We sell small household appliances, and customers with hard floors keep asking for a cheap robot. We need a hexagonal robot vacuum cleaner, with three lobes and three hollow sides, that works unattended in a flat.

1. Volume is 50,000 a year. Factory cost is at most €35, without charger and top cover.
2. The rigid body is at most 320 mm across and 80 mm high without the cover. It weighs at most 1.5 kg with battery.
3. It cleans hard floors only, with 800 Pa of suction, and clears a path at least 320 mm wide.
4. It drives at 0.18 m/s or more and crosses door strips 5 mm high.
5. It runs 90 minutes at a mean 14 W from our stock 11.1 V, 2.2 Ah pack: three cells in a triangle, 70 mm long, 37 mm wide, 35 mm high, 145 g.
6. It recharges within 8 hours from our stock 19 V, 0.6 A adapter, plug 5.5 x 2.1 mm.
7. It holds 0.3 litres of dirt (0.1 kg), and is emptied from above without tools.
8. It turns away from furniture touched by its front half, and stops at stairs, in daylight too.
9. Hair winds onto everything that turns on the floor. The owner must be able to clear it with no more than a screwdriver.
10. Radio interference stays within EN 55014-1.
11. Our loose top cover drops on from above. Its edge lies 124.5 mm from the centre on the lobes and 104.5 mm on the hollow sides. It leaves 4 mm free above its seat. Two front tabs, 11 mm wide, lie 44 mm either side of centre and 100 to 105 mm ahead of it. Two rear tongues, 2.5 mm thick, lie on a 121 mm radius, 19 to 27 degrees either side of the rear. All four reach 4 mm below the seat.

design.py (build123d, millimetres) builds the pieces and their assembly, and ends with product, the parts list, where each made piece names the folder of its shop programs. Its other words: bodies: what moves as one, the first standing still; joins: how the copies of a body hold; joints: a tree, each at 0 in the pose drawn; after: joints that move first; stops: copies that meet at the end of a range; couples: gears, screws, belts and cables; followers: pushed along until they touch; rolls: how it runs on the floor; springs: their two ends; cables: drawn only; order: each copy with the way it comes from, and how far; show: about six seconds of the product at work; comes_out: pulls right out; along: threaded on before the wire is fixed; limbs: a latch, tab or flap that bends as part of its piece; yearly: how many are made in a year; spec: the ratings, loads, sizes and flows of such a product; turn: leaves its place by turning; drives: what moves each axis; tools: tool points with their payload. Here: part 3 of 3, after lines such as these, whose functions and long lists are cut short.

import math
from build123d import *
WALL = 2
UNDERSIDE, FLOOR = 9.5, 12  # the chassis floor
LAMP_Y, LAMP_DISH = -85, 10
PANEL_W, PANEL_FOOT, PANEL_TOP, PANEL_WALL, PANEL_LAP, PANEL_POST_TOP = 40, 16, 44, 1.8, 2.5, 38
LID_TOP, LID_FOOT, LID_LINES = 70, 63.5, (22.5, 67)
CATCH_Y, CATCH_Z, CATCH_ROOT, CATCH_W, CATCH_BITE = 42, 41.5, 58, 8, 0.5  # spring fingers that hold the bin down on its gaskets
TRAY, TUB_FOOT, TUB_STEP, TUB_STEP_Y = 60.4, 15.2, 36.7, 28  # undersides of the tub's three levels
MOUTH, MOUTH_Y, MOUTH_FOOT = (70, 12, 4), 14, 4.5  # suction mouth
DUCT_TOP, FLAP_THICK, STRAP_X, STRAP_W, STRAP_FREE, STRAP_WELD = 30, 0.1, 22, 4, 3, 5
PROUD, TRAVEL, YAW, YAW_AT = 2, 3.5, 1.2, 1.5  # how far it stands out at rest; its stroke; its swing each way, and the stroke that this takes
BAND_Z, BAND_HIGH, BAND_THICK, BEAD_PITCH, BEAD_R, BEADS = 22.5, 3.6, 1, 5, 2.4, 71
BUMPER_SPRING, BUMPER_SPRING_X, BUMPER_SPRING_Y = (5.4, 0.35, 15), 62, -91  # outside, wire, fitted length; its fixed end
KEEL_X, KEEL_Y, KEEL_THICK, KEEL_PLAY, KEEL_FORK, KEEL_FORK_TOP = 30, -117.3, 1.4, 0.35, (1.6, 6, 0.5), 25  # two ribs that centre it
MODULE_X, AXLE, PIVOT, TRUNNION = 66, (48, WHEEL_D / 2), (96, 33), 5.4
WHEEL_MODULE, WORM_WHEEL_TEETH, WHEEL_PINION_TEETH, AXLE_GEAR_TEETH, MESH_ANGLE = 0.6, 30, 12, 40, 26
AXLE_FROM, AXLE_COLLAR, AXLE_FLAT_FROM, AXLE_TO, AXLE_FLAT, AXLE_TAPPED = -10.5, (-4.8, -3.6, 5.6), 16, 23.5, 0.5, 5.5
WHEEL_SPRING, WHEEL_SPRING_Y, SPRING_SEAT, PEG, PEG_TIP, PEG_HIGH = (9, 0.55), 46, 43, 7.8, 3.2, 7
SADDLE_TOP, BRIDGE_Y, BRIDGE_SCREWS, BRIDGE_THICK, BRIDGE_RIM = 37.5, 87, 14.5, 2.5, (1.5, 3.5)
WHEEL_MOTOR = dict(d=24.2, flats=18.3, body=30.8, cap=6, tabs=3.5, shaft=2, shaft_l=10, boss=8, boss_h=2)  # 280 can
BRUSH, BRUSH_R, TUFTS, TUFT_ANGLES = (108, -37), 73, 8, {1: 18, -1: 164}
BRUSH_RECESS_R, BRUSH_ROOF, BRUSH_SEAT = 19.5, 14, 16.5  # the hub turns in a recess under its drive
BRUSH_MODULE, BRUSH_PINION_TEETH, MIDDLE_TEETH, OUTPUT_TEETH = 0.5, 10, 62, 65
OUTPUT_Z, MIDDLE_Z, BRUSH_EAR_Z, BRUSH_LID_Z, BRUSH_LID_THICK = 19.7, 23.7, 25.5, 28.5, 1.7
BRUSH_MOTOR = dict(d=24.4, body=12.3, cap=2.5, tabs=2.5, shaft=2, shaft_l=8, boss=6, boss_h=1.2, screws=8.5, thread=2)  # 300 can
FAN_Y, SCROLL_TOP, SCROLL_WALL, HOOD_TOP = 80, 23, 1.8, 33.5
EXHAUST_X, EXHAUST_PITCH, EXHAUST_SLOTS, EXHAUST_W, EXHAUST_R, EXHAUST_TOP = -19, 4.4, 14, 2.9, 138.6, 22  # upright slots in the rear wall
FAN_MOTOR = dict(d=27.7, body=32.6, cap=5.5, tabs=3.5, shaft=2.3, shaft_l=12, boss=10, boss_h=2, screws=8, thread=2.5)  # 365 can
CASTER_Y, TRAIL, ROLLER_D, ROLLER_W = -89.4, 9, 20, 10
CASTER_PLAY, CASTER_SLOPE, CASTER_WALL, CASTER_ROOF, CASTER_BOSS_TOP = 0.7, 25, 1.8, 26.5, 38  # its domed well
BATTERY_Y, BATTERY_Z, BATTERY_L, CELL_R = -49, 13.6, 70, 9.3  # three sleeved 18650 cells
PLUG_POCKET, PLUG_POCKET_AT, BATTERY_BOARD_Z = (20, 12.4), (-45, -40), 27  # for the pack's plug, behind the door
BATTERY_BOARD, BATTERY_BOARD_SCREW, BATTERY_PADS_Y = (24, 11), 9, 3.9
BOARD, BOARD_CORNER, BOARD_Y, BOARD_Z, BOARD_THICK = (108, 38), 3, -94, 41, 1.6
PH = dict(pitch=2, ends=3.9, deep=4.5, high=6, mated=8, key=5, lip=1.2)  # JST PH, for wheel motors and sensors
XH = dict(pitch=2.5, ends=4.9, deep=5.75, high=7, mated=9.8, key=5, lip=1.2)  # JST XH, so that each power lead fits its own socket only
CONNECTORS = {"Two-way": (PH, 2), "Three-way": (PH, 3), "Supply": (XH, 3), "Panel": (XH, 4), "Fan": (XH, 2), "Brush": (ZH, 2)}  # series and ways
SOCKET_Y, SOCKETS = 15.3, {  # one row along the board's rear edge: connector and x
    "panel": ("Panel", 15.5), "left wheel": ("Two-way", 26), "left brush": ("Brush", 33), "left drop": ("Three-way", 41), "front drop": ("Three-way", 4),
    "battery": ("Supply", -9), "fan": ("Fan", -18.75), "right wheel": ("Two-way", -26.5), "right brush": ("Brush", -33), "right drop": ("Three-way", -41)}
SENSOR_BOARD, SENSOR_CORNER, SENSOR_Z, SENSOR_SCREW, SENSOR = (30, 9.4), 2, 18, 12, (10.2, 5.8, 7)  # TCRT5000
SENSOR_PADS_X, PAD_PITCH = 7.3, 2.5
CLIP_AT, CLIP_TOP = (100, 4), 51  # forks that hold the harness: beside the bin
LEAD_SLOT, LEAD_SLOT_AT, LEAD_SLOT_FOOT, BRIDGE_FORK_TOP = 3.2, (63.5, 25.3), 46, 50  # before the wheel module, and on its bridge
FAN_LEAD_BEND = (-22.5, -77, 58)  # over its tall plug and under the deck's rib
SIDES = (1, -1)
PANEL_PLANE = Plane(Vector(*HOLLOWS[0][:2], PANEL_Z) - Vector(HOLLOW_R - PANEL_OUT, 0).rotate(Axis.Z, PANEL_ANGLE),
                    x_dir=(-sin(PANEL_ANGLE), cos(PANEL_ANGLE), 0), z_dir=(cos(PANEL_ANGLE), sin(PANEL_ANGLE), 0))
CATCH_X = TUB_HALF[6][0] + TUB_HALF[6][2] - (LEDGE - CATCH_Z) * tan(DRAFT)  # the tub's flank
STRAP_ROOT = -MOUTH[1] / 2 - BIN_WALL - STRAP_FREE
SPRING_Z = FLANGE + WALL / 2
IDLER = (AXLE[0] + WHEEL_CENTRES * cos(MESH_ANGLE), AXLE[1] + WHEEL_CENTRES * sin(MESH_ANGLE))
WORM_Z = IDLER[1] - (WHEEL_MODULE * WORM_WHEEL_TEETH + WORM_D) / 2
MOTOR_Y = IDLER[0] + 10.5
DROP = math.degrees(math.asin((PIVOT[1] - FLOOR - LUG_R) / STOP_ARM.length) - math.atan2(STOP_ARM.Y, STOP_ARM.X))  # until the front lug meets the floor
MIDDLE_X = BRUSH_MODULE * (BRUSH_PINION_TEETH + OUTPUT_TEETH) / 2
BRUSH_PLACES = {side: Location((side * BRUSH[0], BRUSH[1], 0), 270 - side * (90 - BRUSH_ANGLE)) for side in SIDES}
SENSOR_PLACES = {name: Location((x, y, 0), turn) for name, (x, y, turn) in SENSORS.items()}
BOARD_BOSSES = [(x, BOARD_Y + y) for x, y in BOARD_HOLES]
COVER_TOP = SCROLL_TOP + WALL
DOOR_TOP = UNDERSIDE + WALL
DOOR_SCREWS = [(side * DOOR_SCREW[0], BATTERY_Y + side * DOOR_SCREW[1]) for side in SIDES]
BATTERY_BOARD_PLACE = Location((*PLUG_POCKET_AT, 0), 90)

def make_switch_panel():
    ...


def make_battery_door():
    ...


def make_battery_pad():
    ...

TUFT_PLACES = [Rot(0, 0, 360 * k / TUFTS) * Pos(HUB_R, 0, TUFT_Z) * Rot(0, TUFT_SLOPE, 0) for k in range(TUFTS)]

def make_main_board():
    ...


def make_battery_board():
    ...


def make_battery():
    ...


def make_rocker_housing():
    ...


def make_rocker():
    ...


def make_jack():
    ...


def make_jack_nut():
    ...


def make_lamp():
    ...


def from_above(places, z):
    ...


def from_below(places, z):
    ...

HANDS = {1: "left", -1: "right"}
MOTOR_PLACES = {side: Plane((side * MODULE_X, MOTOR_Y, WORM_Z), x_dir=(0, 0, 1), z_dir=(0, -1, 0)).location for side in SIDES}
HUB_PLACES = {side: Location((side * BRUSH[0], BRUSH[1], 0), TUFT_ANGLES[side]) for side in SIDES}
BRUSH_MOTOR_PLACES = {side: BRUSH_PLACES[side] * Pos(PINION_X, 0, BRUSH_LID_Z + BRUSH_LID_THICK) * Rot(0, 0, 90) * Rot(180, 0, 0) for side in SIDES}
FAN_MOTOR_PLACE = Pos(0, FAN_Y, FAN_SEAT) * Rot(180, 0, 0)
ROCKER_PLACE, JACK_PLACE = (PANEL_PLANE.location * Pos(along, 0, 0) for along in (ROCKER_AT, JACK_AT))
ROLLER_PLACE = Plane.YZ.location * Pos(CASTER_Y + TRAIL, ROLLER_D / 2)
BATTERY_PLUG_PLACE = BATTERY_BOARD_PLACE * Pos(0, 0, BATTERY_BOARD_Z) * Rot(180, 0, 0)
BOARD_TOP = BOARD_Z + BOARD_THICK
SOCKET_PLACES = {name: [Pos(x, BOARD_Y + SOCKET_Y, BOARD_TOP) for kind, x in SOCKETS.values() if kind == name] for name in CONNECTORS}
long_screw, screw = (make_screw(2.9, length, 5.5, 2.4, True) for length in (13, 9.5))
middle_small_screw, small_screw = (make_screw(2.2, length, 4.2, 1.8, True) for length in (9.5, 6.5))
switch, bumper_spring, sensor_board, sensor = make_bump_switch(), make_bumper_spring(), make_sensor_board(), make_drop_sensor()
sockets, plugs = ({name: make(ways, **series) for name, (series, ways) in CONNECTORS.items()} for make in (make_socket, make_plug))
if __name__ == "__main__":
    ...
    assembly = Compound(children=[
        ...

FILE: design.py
        Pos(0, BATTERY_Y, BATTERY_Z) * make_battery(),  # Battery-1
        Location() * make_battery_door(),  # Battery door-1
        Pos(0, BATTERY_Y, DOOR_TOP) * make_battery_pad(),  # Battery pad-1
        *[place * screw for place in from_below(DOOR_SCREWS, UNDERSIDE)],  # Door screw
        BATTERY_BOARD_PLACE * Pos(0, 0, BATTERY_BOARD_Z) * make_battery_board(),  # Battery board-1
        *[BATTERY_BOARD_PLACE * Pos(k * BATTERY_BOARD_SCREW, 0, BATTERY_BOARD_Z + BOARD_THICK) * small_screw for k in SIDES],  # Battery board screw
        BATTERY_PLUG_PLACE * sockets["Three-way"],  # Battery socket-1
        BATTERY_PLUG_PLACE * plugs["Three-way"],  # Battery plug-1
        Pos(0, BOARD_Y, BOARD_Z) * make_main_board(),  # Main board-1
        *[place * screw for place in from_above(BOARD_BOSSES, BOARD_TOP)],  # Board screw
        Pos(0, LAMP_Y, BOARD_TOP) * make_lamp(),  # Lamp-1
        *[place * sockets["Two-way"] for place in SOCKET_PLACES["Two-way"]],  # Two-way socket
        *[place * sockets["Three-way"] for place in SOCKET_PLACES["Three-way"]],  # Three-way socket
        *[place * sockets["Supply"] for place in SOCKET_PLACES["Supply"]],  # Supply socket
        *[place * sockets["Panel"] for place in SOCKET_PLACES["Panel"]],  # Panel socket
        *[place * sockets["Fan"] for place in SOCKET_PLACES["Fan"]],  # Fan socket
        *[place * sockets["Brush"] for place in SOCKET_PLACES["Brush"]],  # Brush socket
        *[place * plugs["Two-way"] for place in SOCKET_PLACES["Two-way"]],  # Two-way plug
        *[place * plugs["Three-way"] for place in SOCKET_PLACES["Three-way"]],  # Three-way plug
        *[place * plugs["Supply"] for place in SOCKET_PLACES["Supply"]],  # Supply plug
        *[place * plugs["Panel"] for place in SOCKET_PLACES["Panel"]],  # Panel plug
        *[place * plugs["Fan"] for place in SOCKET_PLACES["Fan"]],  # Fan plug
        *[place * plugs["Brush"] for place in SOCKET_PLACES["Brush"]],  # Brush plug
        *[place * sensor_board for place in from_above(SENSOR_PLACES.values(), SENSOR_Z)],  # Sensor board
        *[place * sensor for place in from_above(SENSOR_PLACES.values(), SENSOR_Z)],  # Drop sensor
        *[place * Pos(k * SENSOR_SCREW, 0, SENSOR_Z + BOARD_THICK) * small_screw for place in SENSOR_PLACES.values() for k in SIDES],  # Sensor screw
        PANEL_PLANE.location * make_switch_panel(),  # Switch panel-1
        ROCKER_PLACE * make_rocker_housing(),  # Power switch-1
        ROCKER_PLACE * make_rocker(),  # Power switch rocker-1
        JACK_PLACE * make_jack(),  # Charging socket-1
        JACK_PLACE * Pos(0, 0, -PANEL_WALL - 4.06) * make_jack_nut(),  # Socket nut-1
    ])


def copies(piece, count, group=0):
    """The names of count copies; group picks the first or the second such lot."""
    return [f"{piece}-{group * count + k + 1}" for k in range(count)]


def point(place, x=0, y=0, z=0):
    return list((place * Pos(x, y, z)).position)


def way(place, x=0, y=0, z=1):
    return list((place * Pos(x, y, z)).position - place.position)


def put(names, come=(0, 0, 1), travel=70):
    return {"put": [names] if isinstance(names, str) else names, "from": list(come), "travel": travel}


def group(name, *steps):
    return {"group": name, "steps": [{"put": steps[0]}, *steps[1:]]}


def lead(socket, route, ends, body="frame", d=1.1, first=0):
    """The wires from a plug on the main board, from its first pin on, side by side along a route, each to its own end: points on body, and the way it arrives."""
    kind, x = SOCKETS[socket]
    series, ways = CONNECTORS[kind]
    start, wires = Vector(x + (first + (len(ends) - ways) / 2) * series["pitch"], BOARD_Y + SOCKET_Y, BOARD_TOP + series["mated"]), []
    for k, (colour, (*stops, arrives)) in enumerate(zip(("red", "black", "yellow"), ends)):
        lane = k - (len(ends) - 1) / 2
        centre = [start, *map(Vector, route), Vector(stops[0])]
        across, points = Vector(1, 0, 0), [start + Vector(lane * series["pitch"], 0, 0)]
        for before, here, after in zip(centre, centre[1:], centre[2:]):
            along = ((here - before).normalized() + (after - here).normalized()).normalized()
            across = (across - along * across.dot(along)).normalized()
            points.append(here + across * lane * (d + 0.2))
        points += map(Vector, stops)
        turns = [((b - a).normalized() + (c - b).normalized()).normalized() for a, b, c in zip(points, points[1:], points[2:])]
        bodies = ["frame"] * (len(route) + 1) + [body] * len(stops)
        wires.append({"d": d, "finish": f"{colour} plastic", "through": [[b, list(p), list(t)] for b, p, t in zip(bodies, points, [(0, 0, 1), *turns, arrives])]})
    return wires


def pack_lead():
    """From the pack's plug to its end face; the lead is 60 long and lies folded in the pocket"""
    wires = []
    for k, colour in zip((-1, 0, 1), ("red", "black", "yellow")):
        x, y, z = point(BATTERY_PLUG_PLACE, k * PH["pitch"], 0, PH["mated"])
        path = [([x, y, z], BELOW), ([x + 4.5, y, z - 4.5], (1, 0, 0)), ([-BATTERY_L / 2, y, z - 2.5], (1, 0, 0.5))]
        wires.append({"d": 1.3, "finish": f"{colour} plastic", "through": [["frame", at, list(toward)] for at, toward in path]})
    return wires


def trunk(x, lane):
    """From a plug at x over the brush drive and through the fork beside the bin."""
    side = math.copysign(1, x)
    return [(x + side * 3, -75 + lane, 57), (side * 47, -68 + 2 * lane, 57 + lane), (side * 80, -52 + lane, 50 + lane), (side * 98, -20, 42 + 2 * lane),
            (side * CLIP_AT[0], CLIP_AT[1], 42 + 2 * lane)]


def past_wheel(side, z):
    """Round the outside of the wheel's wall, through its slot, inboard of the spring and through the fork on the bridge."""
    route = [(92, 12.6, z - 1), (82, 13.3, z), (74, 13.8, z), (66, 19.5, z), (*LEAD_SLOT_AT, z), (58.5, 38, z), (57.5, 50, z), (63, 68, z), (MODULE_X, BRIDGE_Y - 9, z - 1.5),
             (MODULE_X, BRIDGE_Y, z - 2.5)]
    return [(side * x, y, z) for x, y, z in route]


def sensor_pads(name):
    return [[point(SENSOR_PLACES[name], SENSOR_PADS_X, k * PAD_PITCH, SENSOR_Z + BOARD_THICK), BELOW] for k in (-1, 0, 1)]


def terminals(place, motor):
    return [point(place, k * motor["d"] * 0.33, 0, -motor["body"] - motor["tabs"]) for k in SIDES]


def side_leads(side):
    hand = HANDS[side]
    upper, lower = terminals(MOTOR_PLACES[side], WHEEL_MOTOR)
    x = {name: SOCKETS[f"{hand} {name}"][1] for name in ("wheel", "brush", "drop")}
    return [
        *lead(f"{hand} wheel", [*trunk(x["wheel"], 2), *past_wheel(side, 48.2), (side * 68, 98, 46.5), (side * 70, 108, 44.5)],
              [[Vector(end) + Vector(side * 2, 7.5, 6), end, (0, -1, 0)] for end in (upper, lower)], f"{hand} module"),
        *lead(f"{hand} brush", [(x["brush"] + side * 4, -76, 55.5), (side * 54, -72, 56), (side * 71, -64, 54)],
              [[end, BELOW] for end in terminals(BRUSH_MOTOR_PLACES[side], BRUSH_MOTOR)]),
        *lead(f"{hand} drop", [(x["drop"] + side * 5, -77, 54.5), (side * 62, -76, 49), (side * 90, -77, 35)], sensor_pads(f"{hand} drop"), d=0.9)]


def side_bodies(n, side):
    hand = HANDS[side]
    return {
        f"{hand} module": [f"{hand.title()} inner case-1", f"{hand.title()} outer case-1", f"Wheel motor-{n}", f"Worm wheel pin-{n}", *copies("Axle bush", 2, n - 1),
                           *copies("Case screw", 3, n - 1)],
        f"{hand} wheel": [f"{piece}-{n}" for piece in ("Axle", "Axle gear", "Wheel hub", "Tyre", "Wheel screw")],
        f"{hand} worm wheel": [f"Worm wheel-{n}"],
        f"{hand} worm": [f"Wheel motor shaft-{n}", f"Worm-{n}"],
        f"{hand} brush": [f"Output gear-{n}", f"Brush hub-{n}", f"Felt washer-{n}", f"Brush screw-{n}", *copies("Tuft", TUFTS, n - 1)],
        f"{hand} middle gear": [f"Middle gear-{n}"],
        f"{hand} brush rotor": [f"Brush motor shaft-{n}", f"Brush pinion-{n}"]}


def hinge(name, on, at, axis, **more):
    return {"name": name, "type": "hinge", "on": on, "moves": name, "at": list(at), "axis": list(axis), **more}


def side_joints(n, side):
    hand, x = HANDS[side], side * MODULE_X
    return [
        {**hinge(f"{hand} suspension", "frame", (x, *PIVOT), (1, 0, 0), range=[0, DROP], lifted=True), "moves": f"{hand} module"},
        hinge(f"{hand} wheel", f"{hand} module", (x, *AXLE), (1, 0, 0)),
        hinge(f"{hand} worm wheel", f"{hand} module", (x, *IDLER), (1, 0, 0)),
        hinge(f"{hand} worm", f"{hand} module", (x, MOTOR_Y, WORM_Z), (0, -1, 0)),
        hinge(f"{hand} brush", "frame", point(BRUSH_PLACES[side], z=BRUSH_SEAT), (0, 0, 1)),
        hinge(f"{hand} middle gear", "frame", point(BRUSH_PLACES[side], MIDDLE_X, z=MIDDLE_Z), (0, 0, 1)),
        hinge(f"{hand} brush rotor", "frame", point(BRUSH_MOTOR_PLACES[side]), (0, 0, 1))]


def side_couples(n, side):
    hand = HANDS[side]
    return [
        {"follows": f"{hand} worm wheel", "drive": f"{hand} wheel", "ratio": -AXLE_GEAR_TEETH / WHEEL_PINION_TEETH, "between": [f"Worm wheel-{n}", f"Axle gear-{n}"]},
        {"follows": f"{hand} worm", "drive": f"{hand} worm wheel", "ratio": WORM_WHEEL_TEETH, "between": [f"Worm-{n}", f"Worm wheel-{n}"]},
        {"follows": f"{hand} middle gear", "drive": f"{hand} brush", "ratio": -OUTPUT_TEETH / BRUSH_PINION_TEETH, "between": [f"Middle gear-{n}", f"Output gear-{n}"]},
        {"follows": f"{hand} brush rotor", "drive": f"{hand} middle gear", "ratio": -MIDDLE_TEETH / BRUSH_PINION_TEETH, "between": [f"Brush pinion-{n}", f"Middle gear-{n}"]}]


def side_joins(n, side):
    presses = [("Worm", "Wheel motor shaft"), ("Axle gear", "Axle"), ("Middle gear pin", "Brush case"), ("Brush pinion", "Brush motor shaft")]
    return [*[[f"{a}-{n}", f"{b}-{n}", "press"] for a, b in presses], [f"Tyre-{n}", f"Wheel hub-{n}", "snap"],
            *[[bush, f"{HANDS[side].title()} {half} case-1", "press"] for bush, half in zip(copies("Axle bush", 2, n - 1), ("inner", "outer"))],
            *[[name, f"Brush hub-{n}", "press"] for name in copies("Tuft", TUFTS, n - 1)]]


def drive_steps(n, side):
    """One wheel module and one brush drive, built and put into the chassis."""
    hand, out, inward, down = HANDS[side], (side, 0, 0), (-side, 0, 0), (0, 0, -1)
    inner_bush, outer_bush = copies("Axle bush", 2, n - 1)
    return [
        group(f"{hand} motor", [f"Wheel motor-{n}", f"Wheel motor shaft-{n}"], put(f"Worm-{n}", (0, -1, 0), 15)),
        group(f"{hand} axle", [f"Axle-{n}"], put(f"Axle gear-{n}", out, 30)),
        group(f"{hand} wheel", [f"Wheel hub-{n}"], put(f"Tyre-{n}", out, 20)),
        group(f"{hand} outer case", [f"{hand.title()} outer case-1"], put(outer_bush, out, 10)),
        group(f"{hand} module", [f"{hand.title()} inner case-1"], put(inner_bush, out, 20), put(f"Worm wheel pin-{n}", out, 20), put(f"Worm wheel-{n}", out, 20),
              put(f"@{hand} motor", out, 25), put(f"@{hand} axle", out, 25), put(f"@{hand} outer case", out, 30), put(copies("Case screw", 3, n - 1), inward, 20),
              put(f"@{hand} wheel", out, 20), put(f"Wheel screw-{n}", out, 12)),
        put(f"@{hand} module"), put(f"Pivot bridge-{n}"),
        group(f"{hand} brush motor", [f"Brush motor-{n}", f"Brush motor shaft-{n}"], put(f"Brush pinion-{n}", down, 12), put(f"Brush lid-{n}", down, 15),
              put(copies("Brush motor screw", 2, n - 1), down, 12)),
        group(f"{hand} brush case", [f"Brush case-{n}"], put(f"Middle gear pin-{n}", travel=16), put(f"Output gear-{n}", travel=25), put(f"Middle gear-{n}", travel=15),
              put(f"@{hand} brush motor", travel=15)),
        put(f"@{hand} brush case"), put(copies("Brush case screw", 2, n - 1))]


def brush_steps(n, side):
    tufts = [put(name, way(HUB_PLACES[side] * place, 1, 0, 0), 10) for name, place in zip(copies("Tuft", TUFTS, n - 1), TUFT_PLACES)]
    return [group(f"{HANDS[side]} brush", [f"Brush hub-{n}"], *tufts), *[put(name, (0, 0, -1), 15) for name in (f"Felt washer-{n}", f"@{HANDS[side]} brush", f"Brush screw-{n}")]]


def each_side(lister):
    return [item for n, side in enumerate(SIDES, 1) for item in lister(n, side)]


def made(material, finish, *names, **more):
    return {name: {"folder": name.lower().replace(" ", "_"), "material": material, "finish": finish, **more} for name in names}


def bought(sold_as, *names, **more):
    return {name: {"bought": sold_as, **more} for name in names}


def motor_pieces(name, sold_as, grams, shaft_grams, motor):
    holes = [{"male": False, "d": motor["thread"], "pitch": {2: 0.4, 2.5: 0.45}[motor["thread"]], "from": [k * motor["screws"], 0, 0], "to": [k * motor["screws"], 0, -3]}
             for k in SIDES if "screws" in motor]
    return {**bought(sold_as, name, material="steel", finish="zinc steel", grams=grams, threads=holes), **bought(sold_as, f"{name} shaft", material="steel", finish="steel", grams=shaft_grams)}


BELOW, OUTWARD = (0, 0, -1), way(ROCKER_PLACE)
ROCKER_NAME = "rectangular rocker switch 15 x 10.5, cut-out 13.5 x 8.5, 1-pole, 3 A"
SOCKET_COPIES = [copy for name, places in SOCKET_PLACES.items() for copy in copies(f"{name} socket", len(places))]
BOARD_COPIES = ["Lamp-1", *copies("Bump switch", 2), *SOCKET_COPIES]
PLUG_COPIES = [name.replace("socket", "plug") for name in SOCKET_COPIES]


def cleaning(seconds, roll):
    return {"roll": roll, "left brush": -240 * seconds, "right brush": 240 * seconds, "fan": 900 * seconds}


product = {
    "name": "Three-lobed robot vacuum cleaner",
    "yearly": 50000,
    "pieces": {
        **made("ABS", "#1c1c1e plastic", "Chassis", "Upper shell", "Bumper", "Battery door", "Nozzle", "Fan cover", "Fan hood", "Left inner case", "Left outer case",
               "Right inner case", "Right outer case", "Wheel hub", "Pivot bridge", "Brush hub", "Switch panel"),
        **made("PA6", "black plastic", "Brush case", "Brush lid"),
        **made("ABS", "grey plastic", "Impeller", "Impeller shroud"),
        **made("PP", "clear", "Bin tub", "Bin lid"),  # milky and translucent
        **made("PP", "clear", "Inlet flap", flexible=True),
        **made("PP", "white plastic", "Filter frame"),
        **made("felt", "white felt", "Filter", "Felt washer"),
        **made("card", "white paper", "Label"),
        **made("foam", "black foam", "Inlet gasket", "Outlet gasket", "Battery pad"),  # soft, 3.5 kPa as squeezed; drawn at their free thickness
        **made("rubber NBR", "black rubber", "Band", "Scraper"),
        **made("TPE", "dark grey rubber", "Tyre"),
        **made("acetal (POM)", "white plastic", "Worm", "Axle gear", "Brush pinion", "Output gear"),
        **made("PA6", "white plastic", "Worm wheel", "Middle gear", "Caster roller"),
        **made("acetal (POM)", "black plastic", "Caster fork"),
        **made("cold-heading steel C10C", "zinc steel", "Axle", threads=[{"male": False, "d": 2, "pitch": 0.4, "from": [0, 0, AXLE_TO], "to": [0, 0, AXLE_TO - AXLE_TAPPED]}]),
        **made("cold-heading steel C10C", "zinc steel", "Caster stem"),
        **made("spring steel", "steel", "Wheel spring", "Bumper spring"),
        **made("FR4", "green", "Main board", "Sensor board", "Battery board"),
        # The motors' shaft ends are knurled for their worms, pinions and impeller; they are drawn plain
        **motor_pieces("Wheel motor", "small brushed DC motor 280, 12 V, 9500 rpm, knurled shaft, with built-in 100 nF suppressor", 41.5, 0.3, WHEEL_MOTOR),
        **motor_pieces("Brush motor", "small brushed DC motor 300, 12 V, 7000 rpm, knurled shaft, with built-in 100 nF suppressor", 21.6, 0.25, BRUSH_MOTOR),
        **motor_pieces("Fan motor", "small brushed DC motor 365, 12 V, 8 W, 15000 rpm, knurled shaft, with built-in 100 nF suppressor", 60, 0.5, FAN_MOTOR),
        **bought("lithium-ion battery pack 3S 18650, 11.1 V 2.2 Ah, with protection board and thermistor", "Battery", finish="blue plastic", grams=145),
        **bought("slotted optical switch ITR9608, infrared, gap 5", "Bump switch", finish="black plastic", grams=0.7),
        **bought(ROCKER_NAME, "Power switch", material="pa66", finish="black plastic", grams=1.4),
        **bought(ROCKER_NAME, "Power switch rocker", material="pa66", finish="black plastic", grams=0.5),
        **bought("JACK 5.5x2.1", "Charging socket"),
        **bought("ISO4035 M8x1", "Socket nut"),
        **bought("blue LED 5 mm, 20 mA, on a nylon spacer", "Lamp", finish="#24365e plastic", grams=0.6),
        **bought("reflective infrared sensor TCRT5000", "Drop sensor", finish="black plastic", grams=0.5),
        **bought("JST PH header B2B-PH-K, 2 A", "Two-way socket", material="pa66", finish="white plastic", grams=0.15),
        **bought("JST PH header B3B-PH-K, 2 A", "Three-way socket", "Battery socket", material="pa66", finish="white plastic", grams=0.2),
        **bought("JST PH plug PHR-2, 2 A", "Two-way plug", material="pa66", finish="white plastic", grams=0.15),
        **bought("JST PH plug PHR-3, 2 A", "Three-way plug", "Battery plug", material="pa66", finish="white plastic", grams=0.2),
        **bought("JST XH header B2B-XH-A, 3 A", "Fan socket", material="pa66", finish="white plastic", grams=0.25),
        **bought("JST XH header B3B-XH-A, 3 A", "Supply socket", material="pa66", finish="white plastic", grams=0.35),
        **bought("JST XH header B4B-XH-A, 3 A", "Panel socket", material="pa66", finish="white plastic", grams=0.45),
        **bought("JST XH plug XHP-2, 3 A", "Fan plug", material="pa66", finish="white plastic", grams=0.25),
        **bought("JST XH plug XHP-3, 3 A", "Supply plug", material="pa66", finish="white plastic", grams=0.35),
        **bought("JST XH plug XHP-4, 3 A", "Panel plug", material="pa66", finish="white plastic", grams=0.45),
        **bought("JST ZH header B2B-ZR, 1 A", "Brush socket", material="pa66", finish="white plastic", grams=0.08),
        **bought("JST ZH plug ZHR-2, 1 A", "Brush plug", material="pa66", finish="white plastic", grams=0.06),
        **bought("nylon bristle tuft, 0.2 mm filament, 64 long, with wire anchor", "Tuft", material="PA6", finish="black plastic", grams=0.2, flexible=True),
        **bought("sintered bronze bush 4 x 8 x 4", "Axle bush", material="sintered bronze SINT-A50, oil-soaked", finish="bronze", grams=1),
        **bought("ORING 27x2", "Fan seal", material="rubber NBR"),
        **bought("push-on retaining clip for a 2.5 shaft", "Caster clip", material="spring steel", finish="blackened steel", grams=0.08),
        **bought("ISO2338 2x18", "Worm wheel pin"),
        **bought("ISO2338 2x14", "Middle gear pin", "Roller pin"),
        **bought("TAPPING 2.9x9.5", "Shell screw", "Nozzle screw", "Cover screw", "Bridge screw", "Door screw", "Board screw"),
        **bought("TAPPING 2.9x13", "Hood screw", "Brush case screw"),
        **bought("TAPPING 2.2x6.5", "Sensor screw", "Battery board screw"),
        **bought("TAPPING 2.2x9.5", "Case screw", "Brush screw"),
        **bought("ISO7045 M2x4", "Brush motor screw"),
        **bought("pan head screw M2 x 6, ISO 7045, with nylon locking patch", "Wheel screw", material="steel", finish="zinc steel", grams=0.25,
                 threads=[{"male": True, "d": 2, "pitch": 0.4, "from": [0, 0, 0], "to": [0, 0, -6]}]),
        **bought("ISO7045 M2.5x5", "Fan motor screw")},
    "bodies": {
        "frame": ["Chassis-1"], "bumper": ["Bumper-1", "Band-1"], **side_bodies(1, 1), **side_bodies(2, -1),
        "fan": ["Fan motor shaft-1", "Impeller-1", "Impeller shroud-1"],
        "caster": ["Caster fork-1", "Caster stem-1", "Caster clip-1", "Roller pin-1"], "roller": ["Caster roller-1"],
        "bin": ["Bin tub-1", "Inlet flap-1", "Filter frame-1", "Filter-1", "Bin lid-1"], "rocker": ["Power switch rocker-1"]},
    "joins": [
        *each_side(side_joins), ["Band-1", "Bumper-1", "glue"], ["Label-1", "Upper shell-1", "glue"], ["Inlet gasket-1", "Chassis-1", "glue"],
        ["Outlet gasket-1", "Fan hood-1", "glue"], ["Battery pad-1", "Battery door-1", "glue"], ["Power switch-1", "Switch panel-1", "snap"],
        ["Impeller-1", "Fan motor shaft-1", "press"], ["Impeller shroud-1", "Impeller-1", "weld"], ["Fan seal-1", "Fan hood-1", "press"],
        ["Caster stem-1", "Caster fork-1", "press"], ["Roller pin-1", "Caster fork-1", "snap"], ["Caster clip-1", "Caster stem-1", "clamp"],
        ["Bin lid-1", "Bin tub-1", "snap"], ["Inlet flap-1", "Bin tub-1", "weld"], ["Filter-1", "Filter frame-1", "weld"],
        *[[name, "Main board-1", "solder"] for name in BOARD_COPIES], ["Battery socket-1", "Battery board-1", "solder"],
        # The plugs hold by their contacts and a friction latch, and pull out by hand
        *[[*pair, "press"] for pair in zip(PLUG_COPIES, SOCKET_COPIES)], ["Battery plug-1", "Battery socket-1", "press"],
        *[[*pair, "solder"] for pair in zip(copies("Drop sensor", 3), copies("Sensor board", 3))]],
    "joints": [
        *each_side(side_joints), hinge("fan", "frame", (0, FAN_Y, COVER_TOP), (0, 0, 1)),
        hinge("caster", "frame", (0, CASTER_Y, CASTER_ROOF), (0, 0, 1)), hinge("roller", "caster", point(ROLLER_PLACE), (1, 0, 0)),
        hinge("rocker", "frame", point(ROCKER_PLACE, z=0.75), way(ROCKER_PLACE, 0, 1, 0), range=[0, 22], holds_by=["Power switch rocker-1", "Power switch-1"]),
        {"name": "bumper", "type": "turn-slide", "on": "frame", "moves": "bumper", "at": [0, KEEL_Y, BAND_Z], "axis": [0, 1, 0], "about": [0, 0, 1],
         "range": {"slide": [0, TRAVEL], "turn": [-YAW, YAW]}, "after": {"bumper.slide": YAW_AT}},
        {"name": "bin", "type": "slide", "on": "frame", "moves": "bin", "at": [0, MOUTH_Y, TRAY], "axis": [0, 0, 1], "range": [0, 60], "comes_out": True}],
    "stops": [
        *[{"joint": "bumper.slide", "at": at, "between": ["Bumper-1", "Chassis-1"]} for at in (0, TRAVEL)],
        *[{"joint": f"{hand} suspension", "at": at, "between": [f"{hand.title()} outer case-1", other]} for hand in HANDS.values() for at, other in ((0, "Upper shell-1"), (DROP, "Chassis-1"))]],
    "couples": each_side(side_couples),
    "followers": [{"joint": f"{hand} catch", "between": ["Upper shell-1", "Bin tub-1"], "toward": -1} for hand in HANDS.values()],
    "limbs": [
        {"name": "flap", "of": "Inlet flap-1", "box": [[-40, STRAP_ROOT, -1], [40, 10, 1]], "at": [0, MOUTH_Y + STRAP_ROOT, DUCT_TOP + FLAP_THICK], "axis": [1, 0, 0], "range": [0, 45]},
        *[{"name": f"{hand} catch", "of": "Upper shell-1", "at": [side * (CATCH_X + 1.9), CATCH_Y, CATCH_ROOT - 0.5], "axis": [0, -side, 0], "range": [0, 3],
           "box": [[side * (CATCH_X + 2) - 2.5, CATCH_Y - CATCH_W / 2 - 1, CATCH_Z - 1], [side * (CATCH_X + 2) + 2.5, CATCH_Y + CATCH_W / 2 + 1, CATCH_ROOT - 0.5]]}
          for side, hand in HANDS.items()]],
    "springs": [
        *[{"copy": f"Wheel spring-{n}", "from": [f"{HANDS[side]} module", [side * MODULE_X, WHEEL_SPRING_Y, SPRING_SEAT]], "to": ["frame", [side * MODULE_X, WHEEL_SPRING_Y, TRAY - WALL]]}
          for n, side in enumerate(SIDES, 1)],
        *[{"copy": f"Bumper spring-{n}", "from": ["frame", [side * BUMPER_SPRING_X, BUMPER_SPRING_Y, SPRING_Z]], "to": ["bumper", [side * BUMPER_SPRING_X, BUMPER_SPRING_Y - BUMPER_SPRING[2], SPRING_Z]]}
          for n, side in enumerate(SIDES, 1)]],
    "rolls": {"along": [0, -1, 0], "wheels": [["left wheel", "Tyre-1"], ["right wheel", "Tyre-2"], ["roller", "Caster roller-1"]]},
    # Grease, PAO with PTFE, NLGI 2: 0.6 g on each worm and its gears and 0.2 g in each brush drive before they are closed, and a film on the caster's stem.
    # Greased (friction 0.1), the worm's 4.8 degrees give 0.44, and 0.4 with the spur stage and bearings.
    # Wheels: 0.0022 N m (0.0045 at the bridge's limit) x 100 x 0.4; brushes: 0.0006 (0.0032) x 40 x 0.75; the fan is driven directly.
    "drives": [
        *[{"joint": f"{HANDS[side]} wheel", "by": [f"Wheel motor-{n}", f"Wheel motor shaft-{n}"], "rated": 0.085, "peak": 0.18, "speed": 430, "brake": False} for n, side in enumerate(SIDES, 1)],
        *[{"joint": f"{HANDS[side]} brush", "by": [f"Brush motor-{n}", f"Brush motor shaft-{n}"], "rated": 0.018, "peak": 0.09, "speed": 840, "brake": False} for n, side in enumerate(SIDES, 1)],
        {"joint": "fan", "by": ["Fan motor-1", "Fan motor shaft-1"], "rated": 0.004, "peak": 0.028, "speed": 72000, "brake": False}],
    "tools": [{"on": "Bin tub-1", "at": [0, 0, TUB_STEP], "payload_kg": 0.1}],

    # Rails: BAT, 11.1 V, 1.3 A mean and 2 A at most, from the pack over the battery board (lead "battery"), a 2 A slow fuse and the rocker switch (lead "panel"), which
    # cuts every drive; CHG, 19 V 0.6 A from the charging socket (lead "panel"), stepped down to 0.45 A for the pack by a charger behind a diode of its own;
    # 5 V, 25 mA mean and 90 mA at most, from the regulator on the main board, for controller, lamp and buzzer; IR, 5 V, 80 mA in pulses, for all five emitters.
    # The pack gives 0.15 mA when the controller sleeps after a run, and 0.03 mA with the rocker off.
    # Wheel motors (0.25 A, limited to 0.5 A): a DRV8870 bridge each, leads "left wheel" and "right wheel". Fan motor (0.65 A, ramped up): a MOSFET and a 1.1 A
    # resettable fuse, lead "fan". Brush motors (0.05 A): one MOSFET with a shunt that shows a jam, leads "left brush" and "right brush".
    # Drop sensors: analogue inputs, leads "... drop". Each is read lit and dark, many times between two tufts; only a difference counts as floor, so daylight or a
    # broken lead stops the robot. Bump switches: inputs, on the main board; a dark beam counts as a bump.
    # There are no brakes and no encoders: the worms hold the robot, and turns are timed.
    "cables": [
        *side_leads(1), *side_leads(-1),
        *lead("panel", trunk(SOCKETS["panel"][1] - XH["pitch"], 0), [[point(ROCKER_PLACE, x, 0, -16.5), OUTWARD] for x in (5, 0)], d=1.3),
        *lead("panel", [*trunk(SOCKETS["panel"][1] + XH["pitch"], 1), (100.5, 20, 40)], [[point(JACK_PLACE, x, 0, -13), OUTWARD] for x in (2, -2)], first=2),
        *lead("fan", [FAN_LEAD_BEND, *trunk(SOCKETS["fan"][1], 0)[1:], *past_wheel(-1, 50.4), (-60, 96, 50), (-40, 96, 54), (-20, 91, 60)],
              [[Vector(end) + Vector(0, 1.3, -1), (0.6, -0.8, 0)] for end in terminals(FAN_MOTOR_PLACE, FAN_MOTOR)], d=1.3),
        *lead("battery", [(-12, -75, 57), (-30, -70, 53), (-46, -56, 45)],
              [[point(BATTERY_BOARD_PLACE, k * PAD_PITCH, BATTERY_PADS_Y, BATTERY_BOARD_Z + BOARD_THICK), BELOW] for k in (-1, 0, 1)], d=1.3),
        *pack_lead(),
        *lead("front drop", [(4.5, -75, 54.5), (5.5, -71, 50), (7, -72, 39), (10, -82, 34), (10, -104, 33)], sensor_pads("front drop"), d=0.9)],
    "order": [
        {"put": ["Chassis-1"]},
        group("nozzle", ["Nozzle-1"], put("Scraper-1", travel=15)), put("@nozzle", BELOW, 20), put(copies("Nozzle screw", 2), BELOW, 20), put("Inlet gasket-1"),
        group("roller", ["Caster roller-1"], put("Roller pin-1", (1, 0, 0), 15)),
        group("caster", ["Caster fork-1"], put("Caster stem-1", BELOW, 35), put("@roller", BELOW, 20)),
        put("@caster", BELOW, 35), put("Caster clip-1", travel=10),
        *[step for n in (1, 2, 3) for step in (group(f"sensor {n}", [f"Sensor board-{n}"], put(f"Drop sensor-{n}", BELOW, 10)), put(f"@sensor {n}"))], put(copies("Sensor screw", 6)),
        group("battery board", ["Battery board-1"], put("Battery socket-1", BELOW, 10)), put("@battery board"), put(copies("Battery board screw", 2)),
        group("panel", ["Switch panel-1"], put(["Power switch-1", "Power switch rocker-1"], OUTWARD, 25), put("Charging socket-1", OUTWARD, 20),
              put("Socket nut-1", [-v for v in OUTWARD], 14)),
        put("@panel"),
        *each_side(drive_steps), put(copies("Bridge screw", 4)),
        group("impeller", ["Impeller-1"], put("Impeller shroud-1", travel=10)),
        group("fan", ["Fan cover-1"], put(["Fan motor-1", "Fan motor shaft-1"], travel=20), put(copies("Fan motor screw", 2), BELOW, 15), put("@impeller", BELOW, 15)),
        put("@fan"), put("Fan hood-1"), put("Fan seal-1"), put([*copies("Hood screw", 2), "Cover screw-1"]), put("Outlet gasket-1"),
        group("board", ["Main board-1"], put(BOARD_COPIES, travel=15)), put("@board"), put(copies("Board screw", 4)), put(PLUG_COPIES, travel=30),
        group("bumper", ["Bumper-1"], put("Band-1", (0, -1, 0), 130), put(copies("Bumper spring", 2), (0, 1, 0), 15)), put("@bumper"), put(copies("Wheel spring", 2), travel=30),
        group("shell", ["Upper shell-1"], put("Label-1", travel=10)), put("@shell"), put(copies("Shell screw", 6), BELOW),
        put("Battery plug-1", BELOW, 25), put("Battery-1", BELOW, 50), group("door", ["Battery door-1"], put("Battery pad-1", travel=10)), put("@door", BELOW, 15), put(copies("Door screw", 2), BELOW, 15),
        *each_side(brush_steps),
        group("filter", ["Filter frame-1"], put("Filter-1", travel=10)),
        group("bin", ["Bin tub-1"], put("Inlet flap-1", travel=45), put("@filter", travel=15), put("Bin lid-1", travel=15)), put("@bin")],
    "show": [
        {"light": True, "move": cleaning(2.5, 300), "seconds": 2.5, "steady": True},
        {"move": {**cleaning(2.7, 301.5), "bumper.slide": YAW_AT}, "seconds": 0.2},
        {"move": {**cleaning(2.9, 302.5), "bumper.turn": YAW}, "seconds": 0.2},
        {"move": {**cleaning(3.1, 303.5), "bumper.turn": 0, "bumper.slide": TRAVEL}, "seconds": 0.2},
        {"move": {**cleaning(4.6, 120), "bumper.slide": 0, "caster": 180}, "seconds": 1.5, "steady": True},
        {"move": {"bin": 55}, "seconds": 1}, {"move": {"bin": 0}, "seconds": 0.7}],
    "spec": {
        "size": [None, None, LID_TOP],
        "grams": 1350,
        "volts": 11.1, "watts": 14, "run_hours": 1.5,
        "flows": [{"of": "air", "bar": 0.008, "in": [0, MOUTH_Y, MOUTH_FOOT + 1], "out": [EXHAUST_X + 4 * EXHAUST_PITCH, EXHAUST_R + 2, EXHAUST_TOP - 4], "open": {"flap": 45}, "bore": 2}]}}
